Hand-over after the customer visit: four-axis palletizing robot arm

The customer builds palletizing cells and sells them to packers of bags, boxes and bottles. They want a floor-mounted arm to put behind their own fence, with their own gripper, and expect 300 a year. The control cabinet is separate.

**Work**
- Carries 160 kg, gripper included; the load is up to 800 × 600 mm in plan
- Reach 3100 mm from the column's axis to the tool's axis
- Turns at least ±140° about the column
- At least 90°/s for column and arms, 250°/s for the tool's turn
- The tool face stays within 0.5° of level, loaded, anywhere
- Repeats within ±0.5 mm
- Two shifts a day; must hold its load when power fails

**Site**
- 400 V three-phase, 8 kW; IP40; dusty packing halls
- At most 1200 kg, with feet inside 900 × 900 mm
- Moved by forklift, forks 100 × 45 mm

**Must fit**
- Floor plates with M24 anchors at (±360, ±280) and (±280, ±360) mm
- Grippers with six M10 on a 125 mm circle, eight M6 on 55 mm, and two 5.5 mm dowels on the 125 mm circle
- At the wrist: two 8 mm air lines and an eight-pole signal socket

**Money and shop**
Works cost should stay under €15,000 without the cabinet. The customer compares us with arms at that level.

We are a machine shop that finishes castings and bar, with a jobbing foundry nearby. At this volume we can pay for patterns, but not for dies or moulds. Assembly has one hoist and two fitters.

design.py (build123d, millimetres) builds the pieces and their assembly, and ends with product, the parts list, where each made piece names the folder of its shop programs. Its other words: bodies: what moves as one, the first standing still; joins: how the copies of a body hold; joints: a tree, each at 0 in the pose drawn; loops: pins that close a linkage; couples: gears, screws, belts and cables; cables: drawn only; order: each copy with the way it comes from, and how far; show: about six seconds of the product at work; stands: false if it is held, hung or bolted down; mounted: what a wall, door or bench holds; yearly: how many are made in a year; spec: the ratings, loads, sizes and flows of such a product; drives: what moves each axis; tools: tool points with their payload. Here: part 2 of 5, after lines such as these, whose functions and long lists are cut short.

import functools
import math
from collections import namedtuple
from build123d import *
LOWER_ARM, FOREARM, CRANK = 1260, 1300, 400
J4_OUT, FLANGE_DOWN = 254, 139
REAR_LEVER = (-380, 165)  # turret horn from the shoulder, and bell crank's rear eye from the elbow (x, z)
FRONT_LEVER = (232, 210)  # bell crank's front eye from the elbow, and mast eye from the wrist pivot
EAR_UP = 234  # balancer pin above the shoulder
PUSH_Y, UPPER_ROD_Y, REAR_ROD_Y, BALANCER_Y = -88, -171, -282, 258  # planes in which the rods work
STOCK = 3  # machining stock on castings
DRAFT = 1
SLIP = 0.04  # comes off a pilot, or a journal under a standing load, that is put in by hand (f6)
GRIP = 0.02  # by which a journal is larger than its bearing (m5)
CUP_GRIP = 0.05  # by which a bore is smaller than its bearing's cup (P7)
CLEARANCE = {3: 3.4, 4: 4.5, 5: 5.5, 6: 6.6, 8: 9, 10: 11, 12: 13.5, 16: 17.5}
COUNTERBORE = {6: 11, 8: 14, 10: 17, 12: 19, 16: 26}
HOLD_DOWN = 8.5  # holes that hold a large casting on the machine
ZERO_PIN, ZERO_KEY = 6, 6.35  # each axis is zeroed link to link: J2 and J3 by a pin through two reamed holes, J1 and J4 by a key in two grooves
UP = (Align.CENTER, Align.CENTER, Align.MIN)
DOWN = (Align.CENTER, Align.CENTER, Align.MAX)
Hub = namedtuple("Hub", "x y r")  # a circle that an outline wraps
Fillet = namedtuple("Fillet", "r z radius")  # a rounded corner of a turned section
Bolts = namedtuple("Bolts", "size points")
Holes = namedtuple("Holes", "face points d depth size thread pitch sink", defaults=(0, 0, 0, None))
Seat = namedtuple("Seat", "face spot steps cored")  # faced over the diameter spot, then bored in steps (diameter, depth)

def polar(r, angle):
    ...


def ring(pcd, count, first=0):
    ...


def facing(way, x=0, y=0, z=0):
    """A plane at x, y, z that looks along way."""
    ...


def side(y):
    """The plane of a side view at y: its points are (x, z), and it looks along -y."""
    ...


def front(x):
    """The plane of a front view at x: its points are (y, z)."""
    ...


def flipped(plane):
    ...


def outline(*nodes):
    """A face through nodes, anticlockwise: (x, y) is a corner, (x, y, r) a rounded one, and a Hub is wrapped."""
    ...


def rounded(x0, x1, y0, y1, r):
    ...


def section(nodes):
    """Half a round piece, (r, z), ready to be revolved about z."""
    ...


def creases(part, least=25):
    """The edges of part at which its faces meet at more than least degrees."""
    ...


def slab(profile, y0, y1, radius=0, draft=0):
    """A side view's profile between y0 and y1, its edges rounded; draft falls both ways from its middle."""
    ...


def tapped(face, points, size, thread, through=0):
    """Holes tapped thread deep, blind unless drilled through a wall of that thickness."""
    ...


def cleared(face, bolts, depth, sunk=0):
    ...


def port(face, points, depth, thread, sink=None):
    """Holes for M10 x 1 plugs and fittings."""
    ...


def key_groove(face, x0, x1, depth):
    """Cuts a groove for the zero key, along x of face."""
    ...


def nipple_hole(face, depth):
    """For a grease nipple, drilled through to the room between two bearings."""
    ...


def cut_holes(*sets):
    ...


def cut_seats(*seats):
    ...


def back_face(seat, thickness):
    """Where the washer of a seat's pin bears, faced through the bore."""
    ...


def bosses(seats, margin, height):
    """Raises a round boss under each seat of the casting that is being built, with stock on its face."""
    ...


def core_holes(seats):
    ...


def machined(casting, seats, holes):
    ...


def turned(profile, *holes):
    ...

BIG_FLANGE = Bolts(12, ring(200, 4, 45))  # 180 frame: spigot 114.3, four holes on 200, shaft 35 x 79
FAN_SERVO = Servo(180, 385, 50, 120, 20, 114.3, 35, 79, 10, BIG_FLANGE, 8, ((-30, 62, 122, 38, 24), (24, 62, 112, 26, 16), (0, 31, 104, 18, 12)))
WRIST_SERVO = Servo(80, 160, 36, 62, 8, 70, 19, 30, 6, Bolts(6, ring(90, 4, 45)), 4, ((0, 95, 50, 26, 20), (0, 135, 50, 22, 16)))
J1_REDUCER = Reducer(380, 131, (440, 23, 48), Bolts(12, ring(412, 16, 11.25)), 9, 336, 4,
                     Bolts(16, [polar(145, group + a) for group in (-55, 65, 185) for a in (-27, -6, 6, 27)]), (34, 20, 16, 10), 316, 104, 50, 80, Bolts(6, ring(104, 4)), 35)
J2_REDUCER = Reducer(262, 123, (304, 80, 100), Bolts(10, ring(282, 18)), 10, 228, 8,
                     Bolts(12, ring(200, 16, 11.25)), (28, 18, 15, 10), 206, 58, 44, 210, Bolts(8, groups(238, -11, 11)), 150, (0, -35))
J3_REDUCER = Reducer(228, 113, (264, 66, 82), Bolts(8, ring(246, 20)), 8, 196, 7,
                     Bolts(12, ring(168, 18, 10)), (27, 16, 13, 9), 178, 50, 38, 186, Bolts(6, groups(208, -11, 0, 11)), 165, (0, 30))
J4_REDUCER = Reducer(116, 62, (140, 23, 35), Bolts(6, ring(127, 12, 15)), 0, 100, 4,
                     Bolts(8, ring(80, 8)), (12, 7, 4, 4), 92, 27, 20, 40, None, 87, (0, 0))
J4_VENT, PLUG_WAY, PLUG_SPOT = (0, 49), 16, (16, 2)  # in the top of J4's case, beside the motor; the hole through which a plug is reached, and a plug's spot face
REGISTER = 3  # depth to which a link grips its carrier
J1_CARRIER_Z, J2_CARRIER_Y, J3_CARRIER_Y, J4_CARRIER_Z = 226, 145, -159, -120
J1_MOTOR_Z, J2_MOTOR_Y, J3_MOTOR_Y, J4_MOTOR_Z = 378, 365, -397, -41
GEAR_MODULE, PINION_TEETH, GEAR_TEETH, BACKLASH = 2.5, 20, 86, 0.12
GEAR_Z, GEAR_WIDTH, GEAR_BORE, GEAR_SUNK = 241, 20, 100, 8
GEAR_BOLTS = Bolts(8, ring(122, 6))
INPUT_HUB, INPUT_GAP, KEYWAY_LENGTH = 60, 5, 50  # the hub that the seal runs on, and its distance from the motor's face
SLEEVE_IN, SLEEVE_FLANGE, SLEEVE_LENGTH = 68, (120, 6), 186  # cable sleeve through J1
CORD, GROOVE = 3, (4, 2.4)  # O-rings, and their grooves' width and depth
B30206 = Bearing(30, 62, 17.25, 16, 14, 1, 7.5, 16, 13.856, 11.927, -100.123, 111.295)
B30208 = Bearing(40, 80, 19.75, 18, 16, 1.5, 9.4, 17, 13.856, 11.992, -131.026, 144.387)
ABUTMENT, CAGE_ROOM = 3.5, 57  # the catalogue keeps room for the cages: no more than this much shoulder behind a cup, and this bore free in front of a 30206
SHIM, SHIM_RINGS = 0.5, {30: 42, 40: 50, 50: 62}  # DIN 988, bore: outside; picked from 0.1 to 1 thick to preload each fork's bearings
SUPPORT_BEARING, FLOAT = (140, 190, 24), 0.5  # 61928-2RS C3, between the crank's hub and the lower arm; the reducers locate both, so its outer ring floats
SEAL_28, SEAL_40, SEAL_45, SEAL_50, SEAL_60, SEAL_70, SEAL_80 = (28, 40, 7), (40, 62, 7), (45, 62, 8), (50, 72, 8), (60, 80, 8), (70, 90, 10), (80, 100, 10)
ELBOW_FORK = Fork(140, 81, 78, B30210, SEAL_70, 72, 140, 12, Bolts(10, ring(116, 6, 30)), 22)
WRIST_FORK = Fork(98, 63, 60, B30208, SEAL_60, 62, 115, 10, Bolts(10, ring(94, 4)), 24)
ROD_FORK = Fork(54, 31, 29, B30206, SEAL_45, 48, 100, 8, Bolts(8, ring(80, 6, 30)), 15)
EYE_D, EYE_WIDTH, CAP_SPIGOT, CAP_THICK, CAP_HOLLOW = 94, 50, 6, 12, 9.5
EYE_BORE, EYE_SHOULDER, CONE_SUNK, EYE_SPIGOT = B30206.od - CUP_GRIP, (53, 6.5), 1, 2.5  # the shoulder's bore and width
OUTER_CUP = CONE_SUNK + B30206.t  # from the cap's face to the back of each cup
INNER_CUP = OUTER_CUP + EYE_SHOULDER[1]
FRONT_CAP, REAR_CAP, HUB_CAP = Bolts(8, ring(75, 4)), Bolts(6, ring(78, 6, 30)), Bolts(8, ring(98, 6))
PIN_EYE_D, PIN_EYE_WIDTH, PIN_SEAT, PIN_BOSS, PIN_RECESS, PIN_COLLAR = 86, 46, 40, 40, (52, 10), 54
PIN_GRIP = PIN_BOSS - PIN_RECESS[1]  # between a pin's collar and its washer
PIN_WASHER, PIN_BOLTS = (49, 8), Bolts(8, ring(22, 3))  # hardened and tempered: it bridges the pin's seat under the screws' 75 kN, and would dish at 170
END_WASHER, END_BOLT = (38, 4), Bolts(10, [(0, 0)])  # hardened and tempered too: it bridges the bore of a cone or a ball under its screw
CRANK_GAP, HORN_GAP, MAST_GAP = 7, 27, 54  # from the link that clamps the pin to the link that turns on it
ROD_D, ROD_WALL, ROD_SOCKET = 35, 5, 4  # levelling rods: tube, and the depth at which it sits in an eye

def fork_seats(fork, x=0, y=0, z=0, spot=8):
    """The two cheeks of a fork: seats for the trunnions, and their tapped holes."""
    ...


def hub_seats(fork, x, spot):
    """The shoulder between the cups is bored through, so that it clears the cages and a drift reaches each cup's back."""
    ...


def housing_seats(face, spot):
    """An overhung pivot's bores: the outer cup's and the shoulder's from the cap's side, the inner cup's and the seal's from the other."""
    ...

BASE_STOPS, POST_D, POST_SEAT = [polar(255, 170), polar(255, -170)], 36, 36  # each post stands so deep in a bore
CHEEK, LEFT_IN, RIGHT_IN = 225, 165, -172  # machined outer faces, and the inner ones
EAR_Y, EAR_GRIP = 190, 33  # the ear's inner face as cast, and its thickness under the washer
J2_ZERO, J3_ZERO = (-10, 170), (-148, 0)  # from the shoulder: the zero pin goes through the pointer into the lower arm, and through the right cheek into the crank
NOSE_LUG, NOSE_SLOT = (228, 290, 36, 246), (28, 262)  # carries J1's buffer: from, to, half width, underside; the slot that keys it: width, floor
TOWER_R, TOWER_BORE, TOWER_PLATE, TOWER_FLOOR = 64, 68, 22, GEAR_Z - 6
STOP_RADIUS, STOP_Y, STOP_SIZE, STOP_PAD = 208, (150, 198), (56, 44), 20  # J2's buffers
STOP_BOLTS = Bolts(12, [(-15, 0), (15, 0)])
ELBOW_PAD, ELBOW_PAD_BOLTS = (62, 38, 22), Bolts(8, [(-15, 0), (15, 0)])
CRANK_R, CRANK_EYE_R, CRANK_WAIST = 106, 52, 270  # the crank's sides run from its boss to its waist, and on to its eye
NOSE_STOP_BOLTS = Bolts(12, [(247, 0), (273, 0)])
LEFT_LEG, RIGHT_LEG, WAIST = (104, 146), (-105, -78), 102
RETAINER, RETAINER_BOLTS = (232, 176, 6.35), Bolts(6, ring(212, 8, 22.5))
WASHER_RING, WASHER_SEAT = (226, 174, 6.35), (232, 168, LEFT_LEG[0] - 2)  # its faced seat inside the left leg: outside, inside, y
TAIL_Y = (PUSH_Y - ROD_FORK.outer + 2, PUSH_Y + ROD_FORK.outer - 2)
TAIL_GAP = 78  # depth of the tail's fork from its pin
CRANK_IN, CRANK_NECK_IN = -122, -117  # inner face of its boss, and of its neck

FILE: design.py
CRANK_OUT = J3_CARRIER_Y - REGISTER
CRANK_SIDE = [Hub(-CRANK, 0, CRANK_EYE_R), (-CRANK_WAIST, -CRANK_EYE_R, 300), Hub(0, 0, CRANK_R), (-CRANK_WAIST, CRANK_EYE_R, 300)]
CRANK_PLAN = [(-470, TAIL_Y[0]), (-290, TAIL_Y[0], 100), (-180, CRANK_OUT + 2, 100), (120, CRANK_OUT + 2), (120, CRANK_IN - 2), (-116, CRANK_IN - 2, 20), (-136, CRANK_NECK_IN, 20),
              (-190, CRANK_NECK_IN, 120), (-300, TAIL_Y[1], 40), (-470, TAIL_Y[1])]
CRANK_SUNK, CRANK_HOLLOW, CRANK_EYE = 13, 84, Hub(-280, PUSH_Y - 4, 20)  # the last is cored to lighten it
CRANK_RELIEF = [(-330, 30), (-270, 54), (-330, 54)]  # the fork's root falls away under the push rod, until the forearm is on its pad
CRANK_SCOOP = ((-192, -58, 114), 80)  # centre and radius: the neck's inner edge clears the lower arm while that pad is squeezed
CRANK_ZERO = Holes(side(CRANK_OUT + 2), [J3_ZERO], ZERO_PIN, 12)
HUB_FACE, HUB_FLANGE, HUB_SUNK, HUB_BOLTS = -35, 164, 12, Bolts(10, ring(112, 8, 22.5))
CRANK_PIN_SEATS, CRANK_PIN_HOLES = fork_seats(ROD_FORK, -CRANK, PUSH_Y)
CRANK_SEATS = [Seat(facing("-Y", y=CRANK_OUT), 2 * CRANK_R + 4, [(J3_REDUCER.carrier, REGISTER)], 0),
               Seat(facing("+Y", y=CRANK_IN), 2 * CRANK_R + 4, [], CRANK_HOLLOW), *CRANK_PIN_SEATS]
CRANK_HOLES = [cleared(CRANK_SEATS[1].face, J3_REDUCER.out, CRANK_IN - J3_CARRIER_Y, CRANK_SUNK), tapped(CRANK_SEATS[1].face, HUB_BOLTS.points, 10, 22), *CRANK_PIN_HOLES]


@functools.cache
def crank_casting():
    with BuildPart() as crank:
        extrude(outline(*CRANK_PLAN), amount=120, taper=DRAFT)
        mirror(about=Plane.XY)
        add(slab(outline(*CRANK_SIDE), -180, 0), mode=Mode.INTERSECT)
        extrude(rounded(-CRANK - 80, TAIL_GAP - CRANK, PUSH_Y - ROD_FORK.inner, PUSH_Y + ROD_FORK.inner, 6), amount=120, both=True, mode=Mode.SUBTRACT)
        add(slab(outline(*CRANK_RELIEF), PUSH_Y - ROD_FORK.inner, PUSH_Y + ROD_FORK.inner), mode=Mode.SUBTRACT)
        with Locations(CRANK_SCOOP[0]):
            Sphere(CRANK_SCOOP[1], mode=Mode.SUBTRACT)
        with BuildSketch():
            with Locations(CRANK_EYE[:2]):
                Circle(CRANK_EYE.r)
        extrude(amount=120, both=True, mode=Mode.SUBTRACT)
        bosses(CRANK_SEATS, 8, 10)
        core_holes([(seat, 50) for seat in CRANK_SEATS[1:]])
    return crank.part


def make_crank():
    return machined(crank_casting(), CRANK_SEATS, [*CRANK_HOLES, CRANK_ZERO])


# ---------------------------------------------------------------- bell crank
BELL_HUB, BELL_HUB_Y, BELL_WEB_Y, BELL_RIB, BELL_WEB = 116, (-255, -167), -230, 18, 7  # the last two: half thickness
BELL_SPACER = 27.5
BELL_FRONT_Y = UPPER_ROD_Y - PIN_EYE_WIDTH / 2 - CRANK_GAP - EYE_WIDTH
BELL_REAR_Y = REAR_ROD_Y + EYE_WIDTH / 2 + CRANK_GAP
BELL_OUTLINE = [Hub(0, 0, 50), (120, 72, 300), Hub(*FRONT_LEVER, 32), (-60, 150, 900), Hub(*REAR_LEVER, 32), (-190, 98, 420)]
BELL_POCKETS = [[(8, 62, 12), (58, 30, 12), (112, 84, 290), (204, 166, 12), (184, 214, 12), (66, 174, 600), (-46, 160, 12)],
                [(-60, 22, 12), (-6, 62, 12), (-60, 159, 12), (-170, 155, 800), (-304, 173, 12), (-304, 133, 12), (-180, 108, 400)]]
BELL_LEDGE, BELL_LUG = (7, 5), Hub(*polar(60, 50), 13)  # the ledge round each pocket: width, and depth under the rim
BELL_EYE = housing_seats(facing("-Y", FRONT_LEVER[0], BELL_FRONT_Y, FRONT_LEVER[1]), EYE_D + 6)
BELL_CUPS = CAP_SPIGOT + 2 * B30208.t + BELL_SPACER
BELL_SEATS = [Seat(side(BELL_HUB_Y[0]), BELL_HUB + 6, [(B30208.od - CUP_GRIP, BELL_CUPS)], SEAL_50[1] - 2 * STOCK), BELL_EYE[0],
              Seat(facing("-Y", REAR_LEVER[0], BELL_REAR_Y, REAR_LEVER[1]), PIN_EYE_D + 6, [(PIN_SEAT, PIN_BOSS + 1)], PIN_SEAT - 2 * STOCK)]
BELL_BACKS = [Seat(facing("+Y", y=BELL_HUB_Y[1]), BELL_HUB + 6, [(SEAL_50[1], BELL_HUB_Y[1] - BELL_HUB_Y[0] - BELL_CUPS + 1)], SEAL_50[1] - 2 * STOCK), BELL_EYE[1],
              Seat(flipped(BELL_SEATS[2].face.offset(-PIN_BOSS)), PIN_EYE_D + 6, [PIN_RECESS], PIN_SEAT - 2 * STOCK)]
BELL_NIPPLE = nipple_hole(facing("-Z", 0, BELL_HUB_Y[0] + CAP_SPIGOT + B30208.t + BELL_SPACER / 2, -BELL_HUB / 2 - 0.5), 20)
BELL_HOLD = Holes(side(BELL_WEB_Y - BELL_WEB), [(-190, 133), (-70, 85), (90, 125)], HOLD_DOWN, 2 * BELL_WEB)
BELL_HOLES = [tapped(BELL_SEATS[0].face, HUB_CAP.points, 8, 18), tapped(BELL_SEATS[1].face, FRONT_CAP.points, 8, 16)]


@functools.cache
def bell_crank_casting():
    parting = side(BELL_WEB_Y)
    with BuildPart() as bell:
        extrude(parting * outline(*BELL_OUTLINE), amount=BELL_RIB, taper=2 * DRAFT)
        fillet(bell.faces().sort_by(Axis.Y)[0].edges(), 4)
        for pocket in BELL_POCKETS:
            for inset, depth in ((0, BELL_LEDGE[1]), (BELL_LEDGE[0], BELL_RIB - BELL_WEB)):
                with BuildSketch(parting.offset(BELL_RIB)):
                    add(outline(*pocket))
                    offset(amount=-inset)
                extrude(amount=-depth, taper=10, mode=Mode.SUBTRACT)
        extrude(parting * Pos(*BELL_LUG[:2]) * Face(Wire.make_circle(BELL_LUG.r)), amount=BELL_RIB, taper=2 * DRAFT)
        mirror(about=parting)
        for seat, d, length in zip(BELL_SEATS, (BELL_HUB, EYE_D, PIN_EYE_D), (BELL_HUB_Y[1] - BELL_HUB_Y[0], EYE_WIDTH, PIN_BOSS)):
            out = BELL_WEB_Y - seat.face.origin.Y
            with BuildSketch(seat.face.offset(-out)) as boss:
                Circle(d / 2 + 0.5)
            extrude(amount=out + STOCK, taper=DRAFT)
            extrude(boss.sketch, amount=out - length - STOCK, taper=DRAFT)
            core_holes([(seat, length + STOCK)])
    return bell.part


def make_bell_crank():
    return machined(bell_crank_casting(), BELL_SEATS + BELL_BACKS, [BELL_HOLD, BELL_NIPPLE, *BELL_HOLES])


# ---------------------------------------------------------------- wrist
CUP_R, CUP_IN, WRIST_UNDER, NECK = 74, 60, -70, 75
WRIST_PLAN = [(-80, -96), (76, -96, 20), (125, -NECK, 20), Hub(J4_OUT, 0, CUP_R), (125, NECK, 20), (76, 96, 20), (-80, 96)]
WRIST_SIDE = [Hub(0, 0, 66), (60, WRIST_UNDER, 200), (340, WRIST_UNDER), (340, 6), (290, 6, 40), (205, -6, 60), (125, 12, 60)]
CUP_CREST = [(-80, -20), (10, -20), (10, 6), (-40, 52, 30), (-80, 56)]  # the cup's wall rises toward the mast
TROUGH = [(108, -52, 14), (J4_OUT - 20, -52, 10), (J4_OUT - 20, 52, 10), (108, 52, 14)]
SUMP = (98, 178, 56, -56)  # lightens the neck: from, to, half width, floor
MAST_Y, MAST_POST = (-NECK + 2, -50), (207, 272)
MAST_FACE = UPPER_ROD_Y + EYE_WIDTH / 2 + MAST_GAP
MAST_BOSS, MAST_BLEND = 98, 4
STRUT_HEAD = 35  # nearly as thick as the boss, which the overhung rod twists
STRUT = (((-28, 40), (38, 40), (-95, -66)), ((168, 214), (228, 214), (MAST_Y[1] - STRUT_HEAD, MAST_Y[1])))  # foot and head: rear corner, front corner, y
STRUT_BLEND, STRUT_BLEND_Y = [(30, 40), (85, 29), (49, 50, 14), (72, 73), (60, 70)], (-88, -68)  # rounds the window's corner at the strut's foot
TAG_FACE = Plane(Pos(FRONT_LEVER[0], MAST_FACE + 20, FRONT_LEVER[1]) * Rot(0, -58, 0) * Pos(0, 0, MAST_BOSS / 2 + 3))
SIDE_FACE, SIDE_BOLTS = facing("+Y", 172, NECK + 2, -22), Bolts(6, [(-17, 30), (17, 30)])
P_CLIP_FACE = Plane(Rot(0, 26, 0) * Pos(0, 74, 68))  # on the left cheek
WRIST_SEATS, WRIST_HOLES = fork_seats(WRIST_FORK)
J4_SEAT_Z = J4_CARRIER_Z + J4_REDUCER.flange[2]
J4_SEAT = Seat(facing("-Z", J4_OUT, 0, J4_SEAT_Z), 2 * CUP_R + 4, [(J4_REDUCER.body, J4_REDUCER.length - J4_REDUCER.flange[2] + 0.5), (WRIST_SERVO.pilot, J4_MOTOR_Z - J4_SEAT_Z + STOCK + 1)], WRIST_SERVO.pilot - 2 * STOCK)
J4_MOTOR_SPOT = 108
MAST_SEAT = Seat(facing("-Y", FRONT_LEVER[0], MAST_FACE, FRONT_LEVER[1]), 84, [(PIN_SEAT, PIN_BOSS + 1)], PIN_SEAT - 2 * STOCK)
J4_HOLES = tapped(J4_SEAT.face, J4_REDUCER.bolts.points, J4_REDUCER.bolts.size, 15)
J4_VENT_WAY = Holes(J4_SEAT.face.offset(-J4_SEAT.steps[0][1]), [(J4_VENT[0], -J4_VENT[1])], PLUG_WAY, J4_MOTOR_Z + STOCK - J4_SEAT_Z - J4_SEAT.steps[0][1])
CUP_MARK = (CUP_R - 1, CUP_R + 5, 10)  # J4's zero groove, at the front: from, to, height
WRIST_JIG_HOLES = [tapped(facing("+Z", J4_OUT, 0, J4_MOTOR_Z), WRIST_SERVO.bolts.points, 6, 14, 17), tapped(P_CLIP_FACE, [(0, 0)], 5, 11),
                   tapped(SIDE_FACE, SIDE_BOLTS.points, 6, 13), Holes(SIDE_FACE, [(0, 0)], 24, NECK + 2 - 52),
                   tapped(TAG_FACE, [(-10, 0), (10, 0)], 5, 11), Holes(facing("+Y", 238, NECK, -21), [(0, 0)], 12, 20)]


@functools.cache
def wrist_casting():
    with BuildPart() as wrist:
        extrude(outline(*WRIST_PLAN), amount=100, both=True)
        add(slab(outline(*WRIST_SIDE), -110, 110, draft=DRAFT), mode=Mode.INTERSECT)
        with BuildPart():
            with Locations((J4_OUT, 0, WRIST_UNDER)):
                Cylinder(CUP_R, 130, align=UP)
            extrude(front(J4_OUT) * outline(*CUP_CREST), amount=CUP_R + 2, mode=Mode.INTERSECT)
        extrude(Plane.XY.offset(-10) * rounded(*MAST_POST, *MAST_Y, 5), amount=FRONT_LEVER[1] + 10)
        for (rear, z), (ahead, _), (y0, y1) in STRUT:
            with BuildSketch(Plane.XY.offset(z)):
                add(rounded(rear, ahead, y0, y1, 5))
        loft()
        add(slab(outline(*STRUT_BLEND), *STRUT_BLEND_Y))
        add(slab(Pos(*FRONT_LEVER) * Face(Wire.make_circle(MAST_BOSS / 2)), MAST_FACE + 2, MAST_FACE + PIN_BOSS, MAST_BLEND))
        extrude(TAG_FACE * rounded(-19, 19, -14, 14, 4), amount=-10)
        extrude(rounded(-100, 82, -WRIST_FORK.inner, WRIST_FORK.inner, 12), amount=100, both=True, mode=Mode.SUBTRACT)
        bosses([J4_SEAT], 4, WRIST_UNDER - J4_SEAT_Z + 4)
        extrude(SIDE_FACE * rounded(-30, 30, -16, 42, 5), amount=-8)
        extrude(P_CLIP_FACE * rounded(-9, 9, -9, 20, 3), amount=-7)
        with BuildPart(mode=Mode.SUBTRACT):
            with Locations((J4_OUT, 0, J4_MOTOR_Z + STOCK)):
                Cylinder(CUP_IN, 110, align=UP)
            extrude(Plane.XY.offset(J4_MOTOR_Z + STOCK) * outline(*TROUGH), amount=90)
            split(bisect_by=facing("+Y", y=MAST_Y[1] + 1))  # the post keeps its foot
        extrude(Plane.XY.offset(SUMP[3]) * rounded(*SUMP[:2], -SUMP[2], SUMP[2], 14), amount=90, mode=Mode.SUBTRACT)
        bosses([*WRIST_SEATS, MAST_SEAT], 6, 8)
        core_holes([(seat, seat.steps[-1][1]) for seat in (*WRIST_SEATS, MAST_SEAT, J4_SEAT)])
        with Locations(MAST_SEAT.face.offset(-PIN_GRIP - STOCK)):  # the recess for the pin's washer
            Cylinder(PIN_RECESS[0] / 2 + 2, PIN_RECESS[1], align=DOWN, mode=Mode.SUBTRACT)
    return wrist.part


def make_wrist():
    with BuildPart() as wrist:
        add(wrist_casting())
        with Locations((J4_OUT, 0, J4_MOTOR_Z)):
            Cylinder(J4_MOTOR_SPOT / 2, 10, align=UP, mode=Mode.SUBTRACT)  # back-faced through the bore
        cut_seats(*WRIST_SEATS, MAST_SEAT, J4_SEAT)
        back_face(MAST_SEAT, PIN_GRIP)
        cut_holes(*WRIST_HOLES, J4_HOLES, J4_VENT_WAY, *WRIST_JIG_HOLES)
        key_groove(J4_SEAT.face, *CUP_MARK)
    return wrist.part


# ---------------------------------------------------------------- pivots: trunnions, pins, caps and washers
BALL_BORE, BALL_WIDTH, BALL_COLLAR, BALL_SHOULDER = 25, 31, 48, 32  # the balancer's rod ends, and the pins they sit on
BALL_FILLET, STALK_FILLET = 1, 12  # the pins are turned from hardened and tempered bar; at the balancer's 24 kN their corners use under three quarters of its fatigue strength
EAR_PRESS, EAR_FLANGE = 0.05, (56, 4)
LIP_LEAD = (2, 4)  # a trunnion's land enters its seal against the lip, on a cone: its rise and length


def ball_seat(z):
    """From the tip down: a rod end's seat that begins at z, and the cone of its collar."""
    tip, r = z + BALL_WIDTH - 0.5, (BALL_BORE - SLIP) / 2
    return [(0, tip), (r, tip, 1), Fillet(r, z, BALL_FILLET), (BALL_SHOULDER / 2, z), (BALL_COLLAR / 2, z - 8)]


def trunnion_profile(fork, outside=None):
    """z = 0 bears on the fork's cheek; pilot, seal land and journal lie under it. A shim lies between land and cone."""
    pilot, land, journal = (fork.pilot - SLIP) / 2, fork.seal[0] / 2, (fork.bearing.bore - SLIP) / 2
    pilot_end, land_end = fork.inner + 1 - fork.outer, fork.hub - fork.seal[2] - 1 + SHIM - fork.outer
    end = land_end - SHIM - fork.bearing.b + 0.5
    return [*(outside or [(0, fork.thick)]), (fork.cap / 2, fork.thick, 1), (fork.cap / 2, 0, 0.5), (pilot, 0), (pilot, pilot_end + 2), (land, pilot_end),
            (land, land_end + LIP_LEAD[1]), (land - LIP_LEAD[0], land_end), (journal, land_end), (journal, end, 1), (0, end)]


def two_seats(bearing, tip, shoulder):
    """From a pin's tip down: the outer cone slides, so that its spacer can be taken out and faced."""
    free, tight = (bearing.bore - SLIP) / 2, (bearing.bore + GRIP) / 2
    return [(0, tip), (free, tip, 1), (free, shoulder + bearing.b + 2), (tight, shoulder + bearing.b), Fillet(tight, shoulder, 0.8)]


def trunnion_holes(fork):
    return cleared(Plane.XY.offset(fork.thick), fork.bolts, fork.thick)


def jacking_holes(fork):
    """Two threads between the screws, by which the trunnion is pushed off its cheek."""
    x, y = fork.bolts.points[0]
    return tapped(Plane.XY.offset(fork.thick), ring(2 * math.hypot(x, y), 2, math.degrees(math.atan2(y, x)) + 180 / len(fork.bolts.points)), 6, fork.thick, fork.thick)


def end_hole(z, way="+Z"):
    return tapped(facing(way, z=z), END_BOLT.points, END_BOLT.size, 20)


def washer_holes(z, way="+Z"):
    return tapped(facing(way, z=z), PIN_BOLTS.points, PIN_BOLTS.size, 17)


BALL_TIP = BALANCER_Y + BALL_WIDTH / 2 - 0.5
BELL_TIP = -BELL_HUB_Y[0] - ELBOW_FORK.outer - CAP_SPIGOT - (B30208.t - B30208.b) - 0.5
BELL_LAND = BELL_TIP + 0.5 - 2 * B30208.b - BELL_SPACER
BALANCER_TRUNNION = trunnion_profile(ELBOW_FORK, [*ball_seat(BALANCER_Y - BALL_WIDTH / 2 - ELBOW_FORK.outer), Fillet(BALL_COLLAR / 2, ELBOW_FORK.thick, STALK_FILLET)])
BALANCER_TRUNNION_HOLES = [trunnion_holes(ELBOW_FORK), jacking_holes(ELBOW_FORK), end_hole(BALL_TIP - ELBOW_FORK.outer)]
BELL_STEP = (48, 4)  # the shoulder at the cone's small face stays inside its cage: diameter, length
BELL_TRUNNION = trunnion_profile(ELBOW_FORK, [*two_seats(B30208, BELL_TIP, BELL_LAND), (BELL_STEP[0] / 2, BELL_LAND, 0.5), (BELL_STEP[0] / 2, BELL_LAND - BELL_STEP[1]),
                                              (SEAL_50[0] / 2, BELL_LAND - BELL_STEP[1] - 2), (SEAL_50[0] / 2, 26), (46, 26, 1), (46, ELBOW_FORK.thick)])
BELL_TRUNNION_HOLES = [trunnion_holes(ELBOW_FORK), jacking_holes(ELBOW_FORK), washer_holes(BELL_TIP)]
EAR_SEAT, PIN_LENGTH = EAR_GRIP - 0.5, PIN_GRIP - 0.5
EAR_PIN = [*ball_seat(BALANCER_Y - BALL_WIDTH / 2 - CHEEK), Fillet(BALL_COLLAR / 2, EAR_FLANGE[1], 2), (EAR_FLANGE[0] / 2, EAR_FLANGE[1], 0.5), (EAR_FLANGE[0] / 2, 0, 0.5),
           Fillet((PIN_SEAT + EAR_PRESS) / 2, 0, 0.8), ((PIN_SEAT + EAR_PRESS) / 2, -EAR_SEAT, 1), (0, -EAR_SEAT)]
EAR_PIN_HOLES = [end_hole(BALL_TIP - CHEEK), washer_holes(-EAR_SEAT, "-Z")]


def make_wrist_trunnion():
    return turned(trunnion_profile(WRIST_FORK), trunnion_holes(WRIST_FORK), jacking_holes(WRIST_FORK))


def make_rod_trunnion():
    return turned(trunnion_profile(ROD_FORK), trunnion_holes(ROD_FORK), jacking_holes(ROD_FORK))


def make_balancer_trunnion():
    return turned(BALANCER_TRUNNION, *BALANCER_TRUNNION_HOLES)


def make_bell_trunnion():
    return turned(BELL_TRUNNION, *BELL_TRUNNION_HOLES)


def make_ear_pin():
    return turned(EAR_PIN, *EAR_PIN_HOLES)


def pin_tip(gap):
    return gap + EYE_WIDTH - CONE_SUNK - 0.5


def pin_profile(gap):
    """z = 0 bears on the link that clamps it."""
    seat, shoulder = (PIN_SEAT - SLIP) / 2, gap + EYE_WIDTH - INNER_CUP - B30206.t
    return [*two_seats(B30206, pin_tip(gap), shoulder), (SEAL_40[0] / 2, shoulder, 0.5), Fillet(SEAL_40[0] / 2, gap - 1, 0.8), (PIN_COLLAR / 2, gap - 1, 1),
            (PIN_COLLAR / 2, 0, 0.5), Fillet(seat, 0, 0.8), (seat, -PIN_LENGTH, 1), (0, -PIN_LENGTH)]


def pin_holes(gap):
    return [end_hole(pin_tip(gap)), washer_holes(-PIN_LENGTH, "-Z")]


def make_short_pin():
    return turned(pin_profile(CRANK_GAP), *pin_holes(CRANK_GAP))


def make_horn_pin():
    return turned(pin_profile(HORN_GAP), *pin_holes(HORN_GAP))


def make_mast_pin():
    return turned(pin_profile(MAST_GAP), *pin_holes(MAST_GAP))


def disc_profile(d, t, bore=0):
    return [(bore / 2, t), (d / 2, t, 0.5), (d / 2, 0, 0.5), (bore / 2, 0)]

END_WASHER_PROFILE = disc_profile(*END_WASHER, CLEARANCE[END_BOLT.size])
PIN_WASHER_HOLES = cleared(Plane.XY.offset(PIN_WASHER[1]), PIN_BOLTS, PIN_WASHER[1])
SPACER_PROFILE = disc_profile(B30208.bore + 10, BELL_SPACER, B30208.bore + 0.2)  # between the bell crank's cones; faced to suit, it sets their preload
CONE_SPACER = EYE_SHOULDER[1] + 2 * (B30206.t - B30206.b)  # faced to suit, it sets the preload of an overhung pivot
CONE_SPACER_PROFILE = disc_profile(B30206.bore + 8, CONE_SPACER, B30206.bore + 0.2)


def make_end_washer():
    return turned(END_WASHER_PROFILE)


def make_pin_washer():
    return turned(disc_profile(*PIN_WASHER), PIN_WASHER_HOLES)


def make_bearing_spacer():
    return turned(SPACER_PROFILE)


def make_cone_spacer():
    return turned(CONE_SPACER_PROFILE)


def cap_profile(d, bearing, depth, bore):
    """Spigot and hollow are."""
    spigot, hollow = (bearing.od - CUP_GRIP - SLIP) / 2, bore / 2
    return [(0, CAP_THICK), (d / 2, CAP_THICK, 1), (d / 2, 0, 0.5), (spigot, 0), (spigot, -depth, 0.5), (hollow, -depth, 0.5), (hollow, CAP_HOLLOW), (0, CAP_HOLLOW)]


EYE_CAP_PROFILE = cap_profile(EYE_D, B30206, EYE_SPIGOT, CAGE_ROOM)
HUB_CAP_PROFILE = cap_profile(BELL_HUB, B30208, CAP_SPIGOT, B30208.od - 2 * ABUTMENT)  # presses the outer cup home
FRONT_CAP_JACKS = tapped(Plane.XY.offset(CAP_THICK), ring(2 * FRONT_CAP.points[0][0], 2, 45), 5, CAP_THICK, CAP_THICK)


def cap_holes(bolts):
    return cleared(Plane.XY.offset(CAP_THICK), bolts, CAP_THICK)


def make_front_cap():
    return turned(EYE_CAP_PROFILE, cap_holes(FRONT_CAP), FRONT_CAP_JACKS)


def make_rear_cap():
    return turned(EYE_CAP_PROFILE, cap_holes(REAR_CAP))


def make_hub_cap():
    return turned(HUB_CAP_PROFILE, cap_holes(HUB_CAP))


# ---------------------------------------------------------------- rods
BEARING_EYE = [(EYE_BORE / 2, 0, 1), (EYE_D / 2, 0, 1), (EYE_D / 2, -EYE_WIDTH, 1), (EYE_BORE / 2, -EYE_WIDTH, 1),
               (EYE_BORE / 2, -INNER_CUP), (EYE_SHOULDER[0] / 2, -INNER_CUP), (EYE_SHOULDER[0] / 2, -OUTER_CUP), (EYE_BORE / 2, -OUTER_CUP)]
PIN_EYE = [(PIN_RECESS[0] / 2, 0, 0.5), (PIN_EYE_D / 2, 0, 1), (PIN_EYE_D / 2, -PIN_EYE_WIDTH, 1), (PIN_SEAT / 2, -PIN_EYE_WIDTH, 1),
           (PIN_SEAT / 2, PIN_GRIP - PIN_EYE_WIDTH), (PIN_RECESS[0] / 2, PIN_GRIP - PIN_EYE_WIDTH)]
ROD_ENDS = (EYE_D + PIN_EYE_D) / 2 - 2 * ROD_SOCKET  # what the two eyes take of a rod's length

# The push rod runs behind its eyes, to clear the arm, and so is bent as well as pulled: it is solid, and of one piece.
# At the longest reach its bar has 45 MPa at rest with the payload, and 190 when the brake stops it.
PUSH_OFFSET, PUSH_BAR, PUSH_EYE_R = 42, (52, 42), 44
PUSH_NECK, PUSH_NECK_DEEP, PUSH_NECK_END, PUSH_BLEND = 27, 31, 120, 150  # half its thickness and its depth, where it ends, and where the bar begins
PUSH_FRONT = [(PUSH_NECK_DEEP - PUSH_OFFSET, 62, 30), (PUSH_NECK_DEEP - PUSH_OFFSET, PUSH_NECK_END, 60), (PUSH_BAR[0] / 2 - PUSH_OFFSET, PUSH_BLEND, 60)]
PUSH_REAR = [(-PUSH_BAR[0] / 2 - PUSH_OFFSET, PUSH_BLEND, 60), (-PUSH_NECK_DEEP - PUSH_OFFSET, PUSH_NECK_END, 60), (-PUSH_NECK_DEEP - PUSH_OFFSET, 50, 50)]
PUSH_FLANK = [(PUSH_NECK, -60), (PUSH_NECK, PUSH_NECK_END, 60), (PUSH_BAR[1] / 2, PUSH_BLEND, 60)]
PUSH_SEATS = [seat._replace(face=Plane(Pos(0, 0, z) * Location(seat.face))) for z in (0, LOWER_ARM) for seat in hub_seats(ROD_FORK, 0, 2 * PUSH_EYE_R + 2)]
PUSH_HOLD = Holes(side(-PUSH_NECK), [(-PUSH_OFFSET, z) for end in (75, 105) for z in (end, LOWER_ARM - end)], HOLD_DOWN, 2 * PUSH_NECK)  # they hold it on the machine, on the necks' neutral line
PUSH_NIPPLES = [nipple_hole(facing(way, z=z), 21) for way, z in (("-Z", -PUSH_EYE_R), ("+Z", LOWER_ARM + PUSH_EYE_R))]


def tube_socket(d, width):
    """A flat-bottomed seat that locates the tube for welding, on an eye's -x side."""
    return Holes(facing("-X", -d / 2, 0, -width / 2), [(0, 0)], ROD_D + 0.5, ROD_SOCKET)


def eye_holes(cap):
    return tapped(Plane.XY, cap.points, cap.size, 16)


def make_mast_eye():
    return turned(BEARING_EYE, eye_holes(FRONT_CAP), tube_socket(EYE_D, EYE_WIDTH))


def make_top_eye():
    return turned(BEARING_EYE, eye_holes(REAR_CAP), tube_socket(EYE_D, EYE_WIDTH))


def make_pin_eye():
    return turned(PIN_EYE, tube_socket(PIN_EYE_D, PIN_EYE_WIDTH))


def tube(d, wall, length):
    with BuildPart() as part:
        with BuildSketch():
            Circle(d / 2)
            Circle(d / 2 - wall, mode=Mode.SUBTRACT)
        extrude(amount=length)
    return part.part


def make_upper_rod():
    return tube(ROD_D, ROD_WALL, FOREARM - ROD_ENDS)


def make_rear_rod():
    return tube(ROD_D, ROD_WALL, LOWER_ARM - ROD_ENDS)


def upper_end(nodes):
    """The same corners at the push rod's other end."""
    return [(x, LOWER_ARM - z, *r) for x, z, *r in reversed(nodes)]


@functools.cache
def push_rod_casting():
    flank = PUSH_FLANK + upper_end(PUSH_FLANK)
    with BuildPart() as rod:
        add(slab(outline(Hub(0, 0, PUSH_EYE_R), *PUSH_FRONT, *upper_end(PUSH_FRONT), Hub(0, LOWER_ARM, PUSH_EYE_R), *upper_end(PUSH_REAR), *PUSH_REAR), -30, 30, draft=DRAFT))
        extrude(front(0) * outline(*flank, *[(-y, *rest) for y, *rest in reversed(flank)]), amount=100, both=True, mode=Mode.INTERSECT)
        fillet(creases(rod.part), 2)
        bosses(PUSH_SEATS, 8, 4)
        core_holes([(seat, 2 * ROD_FORK.hub + STOCK) for seat in PUSH_SEATS[::2]])
    return rod.part


def make_push_rod():
    return machined(push_rod_casting(), PUSH_SEATS, [PUSH_HOLD, *PUSH_NIPPLES])


# ---------------------------------------------------------------- drive parts that the maker makes
def groove(r, z):
    """An O-ring's groove in a diameter, from the top down; z is its middle."""
    wide, deep = GROOVE
    return [(r, z + wide / 2), (r - deep, z + wide / 2), (r - deep, z - wide / 2), (r, z - wide / 2)]


HUB_LENGTH, HUB_SHOULDER = HUB_FACE - CRANK_IN, HUB_FACE - (RIGHT_LEG[0] - 2 + FLOAT + SUPPORT_BEARING[2])
HUB_JOURNAL = (SUPPORT_BEARING[0] + GRIP) / 2  # the hub has no pilot: it centres itself in its bearing, and its screws are tightened last
HUB_BORE, HUB_WALL = 88, 16
SUPPORT_HUB = [(0, 0), (HUB_FLANGE / 2, 0, 3), (HUB_FLANGE / 2, -HUB_SHOULDER + 4), (SUPPORT_BEARING[0] / 2 + 6, -HUB_SHOULDER + 4), (SUPPORT_BEARING[0] / 2 + 6, -HUB_SHOULDER), (HUB_JOURNAL, -HUB_SHOULDER),
               (HUB_JOURNAL, -HUB_LENGTH, 1), (HUB_BORE / 2, -HUB_LENGTH, 1), (HUB_BORE / 2, -HUB_WALL), (0, -HUB_WALL)]
SUPPORT_HUB_HOLES = cleared(Plane.XY, HUB_BOLTS, HUB_LENGTH, HUB_SUNK)
HUB_FILL = Holes(Plane.XY, [J3_REDUCER.fill], 24, HUB_WALL)  # lets a socket onto J3's fill pipe

# Motor adapter: z = 0 lies on the reducer. d and disc: the round flange; length: to the motor's face.
Adapter = namedtuple("Adapter", "reducer d disc length sunk hollow")
J2_ADAPTER = Adapter(J2_REDUCER, 268, 49, J2_MOTOR_Y - J2_CARRIER_Y - J2_REDUCER.length, 7, (174, 72))
J3_ADAPTER = Adapter(J3_REDUCER, 234, 23, J3_CARRIER_Y - J3_MOTOR_Y - J3_REDUCER.length, 5, (150, 100))
ADAPTER_SPIGOT, NECK_CORNER, HOLLOW_TOP = 10, 17, 112
PLUG_Z = 12  # the vent plug, above the flange


def square(frame, corner):
    h, c = frame / 2, frame / 2 - corner
    return [(h, -c), (h, c), (c, h), (-c, h), (-h, c), (-h, -c), (-c, -h), (c, -h)]


def adapter_faces(a):
    """What the lathe leaves, as half a section."""
    spigot = (a.reducer.mouth - SLIP) / 2
    return [(FAN_SERVO.pilot / 2, a.length, 1), (a.d / 2, a.length), (a.d / 2, 0, 1), (spigot, 0), *groove(spigot, -ADAPTER_SPIGOT / 2), (spigot, -ADAPTER_SPIGOT, 1),
            (TOWER_BORE / 2, -ADAPTER_SPIGOT), (TOWER_BORE / 2, a.length - 17), (SEAL_60[1] / 2, a.length - 17), (SEAL_60[1] / 2, a.length - 5), (FAN_SERVO.pilot / 2, a.length - 5)]


def adapter_holes(a):
    return [tapped(Plane.XY.offset(a.length), BIG_FLANGE.points, 12, 24), cleared(Plane.XY.offset(a.disc), a.reducer.end, a.disc, a.sunk)]


def vent_hole(a):
    """On +y, which is uppermost."""
    return port(facing("+Y", 0, FAN_SERVO.frame / 2, a.disc + PLUG_Z), [(0, 0)], 42, 13, PLUG_SPOT)


@functools.cache
def adapter_casting(name):
    a = {"J2": J2_ADAPTER, "J3": J3_ADAPTER}[name]
    wide, deep = a.hollow
    with BuildPart() as part:
        with BuildSketch(Plane.XY.offset(a.disc)):
            Circle(a.d / 2 + STOCK + 1)
        extrude(amount=-a.disc - STOCK, taper=DRAFT)
        with BuildSketch(Plane.XY.offset(-STOCK)):
            Circle(a.reducer.mouth / 2 + STOCK)
        extrude(amount=-ADAPTER_SPIGOT, taper=DRAFT)
        extrude(Plane.XY.offset(a.disc) * outline(*[(*p, 5) for p in square(FAN_SERVO.frame + 2, NECK_CORNER + 1)]), amount=a.length - a.disc + STOCK, taper=DRAFT)
        revolve(section([(0, a.length + STOCK), (TOWER_BORE / 2, a.length + STOCK), (TOWER_BORE / 2, deep), (HOLLOW_TOP / 2, deep), (wide / 2, -ADAPTER_SPIGOT - STOCK), (0, -ADAPTER_SPIGOT - STOCK)]),
                Axis.Z, mode=Mode.SUBTRACT)
    return part.part


def adapter(name, a):
    with BuildPart() as part:
        add(adapter_casting(name))
        revolve(section([(r - 1 if r == TOWER_BORE / 2 else r, *rest) for r, *rest in adapter_faces(a)]), Axis.Z, mode=Mode.INTERSECT)
        cut_holes(*adapter_holes(a), vent_hole(a))
    return part.part


def make_j2_adapter():
    return adapter("J2", J2_ADAPTER)


def make_j3_adapter():
    return adapter("J3", J3_ADAPTER)


def gear_outline(teeth):
    """Involute teeth, 20 degrees, with a tooth on +x."""
    pitch = GEAR_MODULE * teeth / 2
    base, tip, root = pitch * math.cos(math.radians(20)), pitch + GEAR_MODULE, pitch - 1.25 * GEAR_MODULE
    involute = lambda r: math.degrees(math.tan(math.acos(min(base / r, 1))) - math.acos(min(base / r, 1)))
    half = lambda r: 90 / teeth - math.degrees(BACKLASH / 2 / pitch) + involute(pitch) - involute(r)
    edges = []
    for k in range(teeth):
        mid, after = 360 * k / teeth, 360 * (k + 1) / teeth
        rise, fall = ([polar(r, mid + s * half(r)) for r in (root, pitch, tip)] for s in (-1, 1))
        edges += [Edge.make_three_point_arc(*rise), Edge.make_line(rise[2], fall[2]), Edge.make_three_point_arc(*fall[::-1]), Edge.make_line(fall[0], polar(root, after - half(root)))]
    return Face(Wire(edges))


# The pinion's z = 0 is the motor's face
PINION_END, PINION_WIDTH, PINION_STEM = GEAR_Z - 2 - J1_MOTOR_Z, GEAR_WIDTH + 4, 42
PINION_TIP, GEAR_TIP = (GEAR_MODULE * (z + 2) / 2 for z in (PINION_TEETH, GEAR_TEETH))
KEYWAY_DEPTH, TIP_SUNK = 3.3, 8.5
KEYWAY_END, CHIP_ROOM_D, CHIP_ROOM_WIDTH = -INPUT_GAP - KEYWAY_LENGTH, 44, 6  # the blind keyway runs out into a groove, where the broach sheds its chips
CHIP_ROOM = [(FAN_SERVO.shaft / 2, KEYWAY_END - CHIP_ROOM_WIDTH), (CHIP_ROOM_D / 2, KEYWAY_END - CHIP_ROOM_WIDTH), (CHIP_ROOM_D / 2, KEYWAY_END), (FAN_SERVO.shaft / 2, KEYWAY_END)]
PINION = [(FAN_SERVO.shaft / 2, -INPUT_GAP, 1), (INPUT_HUB / 2, -INPUT_GAP, 1), (INPUT_HUB / 2, -FAN_SERVO.shaft_length - 6, 1), (PINION_STEM / 2, -FAN_SERVO.shaft_length - 6), (PINION_STEM / 2, PINION_END + PINION_WIDTH),
          (PINION_TIP, PINION_END + PINION_WIDTH), (PINION_TIP, PINION_END), (COUNTERBORE[8] / 2, PINION_END), (COUNTERBORE[8] / 2, PINION_END + TIP_SUNK),
          (CLEARANCE[8] / 2, PINION_END + TIP_SUNK), (CLEARANCE[8] / 2, -FAN_SERVO.shaft_length), (FAN_SERVO.shaft / 2, -FAN_SERVO.shaft_length), *CHIP_ROOM]
CENTRE_GEAR = [(GEAR_BORE / 2, GEAR_WIDTH, 1), (GEAR_TIP, GEAR_WIDTH), (GEAR_TIP, 0), (GEAR_BORE / 2, 0, 1)]
CENTRE_GEAR_HOLES = cleared(Plane.XY.offset(GEAR_WIDTH), GEAR_BOLTS, GEAR_WIDTH, GEAR_SUNK + 0.5)


def cut_keyway(servo, top, length):
    with Locations((0, 0, top)):
        Box(servo.shaft / 2 + KEYWAY_DEPTH, servo.key, length, align=(Align.MIN, Align.CENTER, Align.MAX), mode=Mode.SUBTRACT)


def cut_teeth(teeth, z, width):
    blank = Face(Wire.make_circle(GEAR_MODULE * (teeth + 4) / 2))
    extrude(Plane.XY.offset(z) * Face(blank.outer_wire(), [gear_outline(teeth).outer_wire()]), amount=width, dir=(0, 0, 1), mode=Mode.SUBTRACT)


def make_j1_pinion():
    with BuildPart() as pinion:
        revolve(section(PINION), Axis.Z)
        cut_teeth(PINION_TEETH, PINION_END, PINION_WIDTH)
        cut_keyway(FAN_SERVO, -INPUT_GAP, KEYWAY_LENGTH)
    return pinion.part


def make_centre_gear():
    with BuildPart() as gear:
        revolve(section(CENTRE_GEAR), Axis.Z)
        cut_holes(CENTRE_GEAR_HOLES)
        cut_teeth(GEAR_TEETH, 0, GEAR_WIDTH)
    return gear.part


SLEEVE_RING_Z = 4
CABLE_SLEEVE = [Fillet(SLEEVE_IN / 2, SLEEVE_LENGTH, 3), (SEAL_80[0] / 2, SLEEVE_LENGTH, 2), *groove(SEAL_80[0] / 2, SLEEVE_RING_Z), (SEAL_80[0] / 2, 0), (SLEEVE_FLANGE[0] / 2, 0, 0.5),
                (SLEEVE_FLANGE[0] / 2, -SLEEVE_FLANGE[1], 0.5), Fillet(SLEEVE_IN / 2, -SLEEVE_FLANGE[1], 8)]
SLEEVE_HOLES = cleared(facing("-Z", z=-SLEEVE_FLANGE[1]), J1_REDUCER.end, SLEEVE_FLANGE[1])


def make_cable_sleeve():
    return turned(CABLE_SLEEVE, SLEEVE_HOLES)


def flat_ring(size, bolts):
    outer, inner, t = size
    with BuildPart() as part:
        with BuildSketch():
            Circle(outer / 2)
            Circle(inner / 2, mode=Mode.SUBTRACT)
            with Locations(*bolts.points):
                Circle(CLEARANCE[bolts.size] / 2, mode=Mode.SUBTRACT)
        extrude(amount=t)
    return part.part


def make_washer_ring():
    return flat_ring(WASHER_RING, J2_REDUCER.out)


def make_bearing_retainer():
    return flat_ring(RETAINER, RETAINER_BOLTS)


def make_support_hub():
    return turned(SUPPORT_HUB, SUPPORT_HUB_HOLES, HUB_FILL)


FLANGE_D, FLANGE_THICK, FLANGE_SUNK, PRESS = 140, 16.5, 8.5, 0.08
FLANGE_BACK = FLANGE_DOWN + J4_CARRIER_Z
DRUM_D, DRUM_BORE, DRUM_HEIGHT, DRUM_SHOULDER = 2 * CUP_R, J4_REDUCER.flange[0] + 2, FLANGE_DOWN + J4_SEAT_Z - 1, (136, 5)  # the shoulder that it is pressed up to: bore, height
DRUM_TOP_FACE, DRUM_MARK = facing("-Z", z=-DRUM_HEIGHT), (DRUM_BORE / 2 - 4, DRUM_D / 2 + 4, 4)  # J4's zero notch; the drum is pressed on with it over a dowel hole
FLANGE_REGISTER = J4_REDUCER.carrier / 2 + 5
TOOL_FLANGE = [(0, 0), ((FLANGE_D + PRESS) / 2, 0, 0.5), ((FLANGE_D + PRESS) / 2, -FLANGE_THICK, 0.5), (FLANGE_REGISTER, -FLANGE_THICK), (FLANGE_REGISTER, -FLANGE_BACK - REGISTER, 0.5),
               ((J4_REDUCER.carrier + SLIP) / 2, -FLANGE_BACK - REGISTER, 0.5), ((J4_REDUCER.carrier + SLIP) / 2, -FLANGE_BACK), (0, -FLANGE_BACK)]
TOOL_HOLES = [tapped(Plane.XY, ring(125, 6, 30), 10, FLANGE_THICK, FLANGE_THICK), tapped(Plane.XY, ring(55, 8, 22.5), 6, 10), cleared(Plane.XY, J4_REDUCER.out, FLANGE_BACK, FLANGE_SUNK),
              Holes(Plane.XY, [J4_REDUCER.fill], PLUG_WAY, FLANGE_BACK)]  # the last is for J4's fill plug
TOOL_DOWELS = Holes(Plane.XY, ring(125, 2), 5.5, 8)
WRIST_DRUM = [(FLANGE_D / 2, -0.5, 0.5), (DRUM_D / 2, -0.5, 1), (DRUM_D / 2, -DRUM_HEIGHT, 1), (DRUM_BORE / 2, -DRUM_HEIGHT, 0.5), (DRUM_BORE / 2, -FLANGE_THICK - DRUM_SHOULDER[1]),
              (DRUM_SHOULDER[0] / 2, -FLANGE_THICK - DRUM_SHOULDER[1]), (DRUM_SHOULDER[0] / 2, -FLANGE_THICK), (FLANGE_D / 2, -FLANGE_THICK)]


def make_tool_flange():
    return turned(TOOL_FLANGE, *TOOL_HOLES, TOOL_DOWELS)


def make_wrist_drum():
    with BuildPart() as drum:
        revolve(section(WRIST_DRUM), Axis.Z)
        key_groove(DRUM_TOP_FACE, *DRUM_MARK)
    return drum.part


# ---------------------------------------------------------------- balancer: nitrogen under the piston pulls the rod in
# Charged to 15 bar (6.5 kN); with the arm fully forward it pulls 16.6 kN, which takes 3.9 kN m off J2. A fast stroke reaches 56 bar (24 kN).
# 20 ml of oil go in with the gas, and lie on the rod's seal. The piston carries its own lubricant: a pocket of grease between its two seals,
# and an oiled felt on top, which wipes and oils the bore that the air reaches. J2's drive notices a loss of gas by its current.
# Gland (400 N m) and piston (110 N m) are tightened to more than the gas pulls, with high-strength threadlocker; a set screw also locks the piston.
# z = 0 is the upper eye
BARREL_D, BARREL_BORE, BARREL_TOP, BARREL_END = 90, 80, -62, -665
HEAD_TOP, HEAD_END = -52, -112
WELD_BEVEL = 3  # on barrel and head: a MAG butt weld, backed by the head's spigot, fills their V and is dressed flush
GLAND_THREAD, GLAND_THREAD_LENGTH, GLAND_SPIGOT = 84, 18, 42  # M84 x 2
COLLAR_D, COLLAR_END, NOSE_D, NOSE_END, TIP_D, TIP_END = 100, -687, 72, -853, 52, -876
PISTON_TOP, PISTON_END, PISTON_GAP = -117, -193, 0.5
PISTON_SEAL, PISTON_SEALS_Z, GUIDE_RING, GUIDE_RINGS_Z = (70, 80, 7), (-143, -167), (77, 10), (-129, -179)  # the guide rings' bore and width; each z is a groove's top
FELT, FELT_Z, GREASE_POCKET, GREASE_POCKET_Z = (71, 5, 5), -120, (68, 8), -155  # the felt's bore, width and free thickness; the pocket's root and width
STEM_D, STEM_LENGTH = 46, 160  # the piston's stem, which ends the stroke on the gland
STEM_FLATS, ROD_FLATS = (41, 18), (27, 14)  # for spanners: across, length
STUD = 24  # M24 x 2, as the rod ends have it
PISTON_ROD_D, ROD_SEAL, ROD_BUSH = 30, (30, 40, 7), (30, 34, 30)
SEAL_LIP, WIPER = (39, 4), (30, 40, 5, 8)  # the rib over which the rod's seal snaps into its groove, where the gas seats it: bore, thickness
BALANCER_LENGTH = LOWER_ARM - EAR_UP
ROD_END_HEAD, ROD_END_WIDTH, ROD_END_BALL, ROD_END_LENGTH, ROD_END_THREAD = 60, 22, 42.86, 94, (57, 42)  # thread: male, female
NUT_FLATS, NUT_THICK, THIN_NUT = 36, 21.5, 12
ROD_TOP, ROD_BOTTOM = PISTON_END - STEM_LENGTH, ROD_END_LENGTH - BALANCER_LENGTH + 34
ROD_STUDS = (28, 70)
GAUGE_Z, PORT_RELIEF = -610, (82, 16, 4)  # the bore is eased round the port, so that the seal passes its edge and the weld: diameter, length, ramps
GLAND_TOP = BARREL_END + GLAND_SPIGOT
SEAL_FLOOR = GLAND_TOP - SEAL_LIP[1] - ROD_SEAL[2] - 1
RELIEF = [(d / 2, GAUGE_Z + z) for d, z in ((BARREL_BORE, -PORT_RELIEF[1] / 2 - PORT_RELIEF[2]), (PORT_RELIEF[0], -PORT_RELIEF[1] / 2), (PORT_RELIEF[0], PORT_RELIEF[1] / 2), (BARREL_BORE, PORT_RELIEF[1] / 2 + PORT_RELIEF[2]))]
BARREL = [(BARREL_BORE / 2, BARREL_TOP, 1), (BARREL_D / 2, BARREL_TOP, WELD_BEVEL), (BARREL_D / 2, BARREL_END, 0.5), (GLAND_THREAD / 2, BARREL_END), (GLAND_THREAD / 2, BARREL_END + GLAND_THREAD_LENGTH + 5),
          (BARREL_BORE / 2, BARREL_END + GLAND_THREAD_LENGTH + 9), *RELIEF]
BOSS_D, BOSS_HEIGHT, BOSS_SPIGOT = 20, 14, 14  # welded on, to give the gauge its length of thread
GAUGE_PORT = Holes(facing("-X", -BARREL_D / 2, 0, GAUGE_Z), [(0, 0)], BOSS_SPIGOT, 6)
GAUGE_BOSS = [(0, BOSS_HEIGHT), (BOSS_D / 2, BOSS_HEIGHT, 0.5), (BOSS_D / 2, 0), (BOSS_SPIGOT / 2 - 0.05, 0), (BOSS_SPIGOT / 2 - 0.05, -3, 0.5), (0, -3)]
GAUGE_HOLE = port(Plane.XY.offset(BOSS_HEIGHT), [(0, 0)], BOSS_HEIGHT + 3, 13)
BALANCER_HEAD = [(0, HEAD_TOP), (BARREL_D / 2, HEAD_TOP, 2), (BARREL_D / 2, BARREL_TOP, WELD_BEVEL), ((BARREL_BORE - 0.1) / 2, BARREL_TOP), ((BARREL_BORE - 0.1) / 2, HEAD_END, 2), (0, HEAD_END)]
HEAD_HOLES = [Holes(Plane.XY.offset(HEAD_TOP), [(0, 0)], STUD - 2, 52, STUD, 46, 2), port(Plane.XY.offset(HEAD_TOP), [(-31, 0)], HEAD_TOP - HEAD_END, 10)]  # the upper room breathes through a filter in the second
GLAND_RING_Z = GLAND_TOP - 8
GLAND = [(SEAL_LIP[0] / 2, GLAND_TOP, 1), ((BARREL_BORE - 0.1) / 2, GLAND_TOP, 1), *groove((BARREL_BORE - 0.1) / 2, GLAND_RING_Z), ((BARREL_BORE - 0.1) / 2, BARREL_END + GLAND_THREAD_LENGTH),
         (GLAND_THREAD / 2, BARREL_END + GLAND_THREAD_LENGTH, 1.5), (GLAND_THREAD / 2, BARREL_END + 4), (GLAND_THREAD / 2 - 1.6, BARREL_END + 4), (GLAND_THREAD / 2 - 1.6, BARREL_END),
         (COLLAR_D / 2, BARREL_END, 1), (COLLAR_D / 2, COLLAR_END, 1), (NOSE_D / 2, COLLAR_END), (NOSE_D / 2, NOSE_END, 1), (TIP_D / 2, NOSE_END), (TIP_D / 2, TIP_END, 1),
         (WIPER[1] / 2, TIP_END, 0.5), (WIPER[1] / 2, TIP_END + WIPER[2]), (ROD_BUSH[1] / 2, TIP_END + WIPER[2], 0.5), (ROD_BUSH[1] / 2, TIP_END + WIPER[2] + ROD_BUSH[2]), (16, TIP_END + WIPER[2] + ROD_BUSH[2]),
         (16, SEAL_FLOOR - ROD_BUSH[2]), (ROD_BUSH[1] / 2, SEAL_FLOOR - ROD_BUSH[2]), (ROD_BUSH[1] / 2, SEAL_FLOOR), (ROD_SEAL[1] / 2, SEAL_FLOOR), (ROD_SEAL[1] / 2, GLAND_TOP - SEAL_LIP[1]), (SEAL_LIP[0] / 2, GLAND_TOP - SEAL_LIP[1])]
GLAND_HOLES = [Holes(Plane(Rot(0, 0, 45 + 90 * k) * Location(facing("+X", COLLAR_D / 2, 0, (BARREL_END + COLLAR_END) / 2))), [(0, 0)], 8.2, 12) for k in range(4)]  # for a pin spanner
PISTON_R = BARREL_BORE / 2 - PISTON_GAP
PISTON_GROOVES = sorted([(FELT_Z, *FELT[:2]), (GREASE_POCKET_Z, *GREASE_POCKET), *[(z, GUIDE_RING[0], GUIDE_RING[1] + 0.2) for z in GUIDE_RINGS_Z],
                         *[(z, PISTON_SEAL[0], PISTON_SEAL[2] + 1) for z in PISTON_SEALS_Z]], reverse=True)
PISTON = [(0, PISTON_TOP), (PISTON_R, PISTON_TOP, 1), *[p for z, d, wide in PISTON_GROOVES for p in ((PISTON_R, z), (d / 2, z), (d / 2, z - wide), (PISTON_R, z - wide))], (PISTON_R, PISTON_END, 1),
          (STEM_D / 2, PISTON_END, 2), (STEM_D / 2, ROD_TOP, 1), (0, ROD_TOP)]
PISTON_HOLE = Holes(facing("-Z", z=ROD_TOP), [(0, 0)], STUD - 2, ROD_STUDS[0] + 10, STUD, ROD_STUDS[0] + 4, 2)
SET_SCREW = (6, 10)
PISTON_LOCK = tapped(facing("+X", STEM_D / 2, 0, ROD_TOP + 20), [(0, 0)], SET_SCREW[0], (STEM_D - STUD) / 2 + 1, (STEM_D - STUD) / 2 + 1)
ROD_R = (PISTON_ROD_D - SLIP) / 2
PISTON_ROD = [(0, ROD_TOP + ROD_STUDS[0]), (STUD / 2, ROD_TOP + ROD_STUDS[0], 1.5), (STUD / 2, ROD_TOP + 4), (STUD / 2 - 1.6, ROD_TOP + 4), (STUD / 2 - 1.6, ROD_TOP), (ROD_R, ROD_TOP, 1), (ROD_R, ROD_BOTTOM, 1),
              (STUD / 2 - 1.6, ROD_BOTTOM), (STUD / 2 - 1.6, ROD_BOTTOM - 4), (STUD / 2, ROD_BOTTOM - 4), (STUD / 2, ROD_BOTTOM - ROD_STUDS[1], 1.5), (0, ROD_BOTTOM - ROD_STUDS[1])]


def make_balancer_barrel():
    return turned(BARREL, GAUGE_PORT)


def make_gauge_boss():
    return turned(GAUGE_BOSS, GAUGE_HOLE)


def make_balancer_head():
    return turned(BALANCER_HEAD, *HEAD_HOLES)


def make_balancer_gland():
    return turned(GLAND, *GLAND_HOLES)


def cut_flats(flats, z):
    """On both sides of y, from z upward."""
    across, length = flats
    with Locations((0, across / 2 + 5, z), (0, -across / 2 - 5, z)):
        Box(across, 10, length, align=UP, mode=Mode.SUBTRACT)


def make_piston():
    with BuildPart() as piston:
        revolve(section(PISTON), Axis.Z)
        cut_holes(PISTON_HOLE, PISTON_LOCK)
        cut_flats(STEM_FLATS, ROD_TOP)
    return piston.part


def make_piston_rod():
    with BuildPart() as rod:
        revolve(section(PISTON_ROD), Axis.Z)
        cut_flats(ROD_FLATS, ROD_BOTTOM)
    return rod.part


# ---------------------------------------------------------------- buffers, sized for the drives' peak torque; spigots, a slot, shelves and a ledge take their thrust
# They don't take the energy of a run at full speed: the controller's limits and the brakes stop that.
# Past those limits, J1 meets its buffers after 3 degrees, J2 after 4 forward and 1 backward (2.6 before the arm would reach J1's cover),
# and J3 after 2 upward (15 before the upper rod's dead centre). The forearm meets a pad if the arms fold to 30 degrees or open to 159.
POST_HEIGHT, POST_SUNK, POST_BOLT = 32, 16, 10
BASE_STOP = [(COUNTERBORE[POST_BOLT] / 2, POST_HEIGHT), ((POST_D - SLIP) / 2, POST_HEIGHT, 1), ((POST_D - SLIP) / 2, -POST_SEAT, 1), (CLEARANCE[POST_BOLT] / 2, -POST_SEAT),
             (CLEARANCE[POST_BOLT] / 2, POST_HEIGHT - POST_SUNK), (COUNTERBORE[POST_BOLT] / 2, POST_HEIGHT - POST_SUNK)]
NOSE_STOP, NOSE_PAD, STOP_SUNK, NOSE_SUNK = (52, NOSE_SLOT[0], 54), (44, 28, 8), 13, 18
NOSE_MARK = (-NOSE_STOP[0] / 2 - 4, NOSE_STOP[0] / 2 + 4, 4)  # J1's zero groove, over the notch in the zero plate: from, to, depth
NOSE_STOP_X = sum(x for x, _ in NOSE_STOP_BOLTS.points) / 2
NOSE_STOP_HOLES = cleared(Plane.XY.offset(NOSE_STOP[2]), Bolts(NOSE_STOP_BOLTS.size, [(x - NOSE_STOP_X, y) for x, y in NOSE_STOP_BOLTS.points]), NOSE_STOP[2], NOSE_SUNK)
SHOULDER_STOP = (*STOP_SIZE, STOP_Y[1] - STOP_Y[0])
SHOULDER_STOP_HOLES = cleared(Plane.XY.offset(SHOULDER_STOP[2]), STOP_BOLTS, SHOULDER_STOP[2], STOP_SUNK)
SHOULDER_PAD = (SHOULDER_STOP[0], SHOULDER_STOP[2], STOP_PAD)
ELBOW_PAD_HOLES = Holes(Plane.XY.offset(ELBOW_PAD[2]), ELBOW_PAD_BOLTS.points, COUNTERBORE[8], ELBOW_PAD[2])


def block(size, *holes):
    with BuildPart() as part:
        Box(*size, align=UP)
        cut_holes(*holes)
    return part.part


def pad(size, *holes):
    with BuildPart() as part:
        with BuildSketch():
            RectangleRounded(size[0], size[1], 4)
        extrude(amount=size[2])
        cut_holes(*holes)
    return part.part


def make_base_stop():
    return turned(BASE_STOP)


def make_nose_stop():
    with BuildPart() as stop:
        add(block(NOSE_STOP, NOSE_STOP_HOLES))
        key_groove(NOSE_STOP_HOLES.face, *NOSE_MARK)
    return stop.part
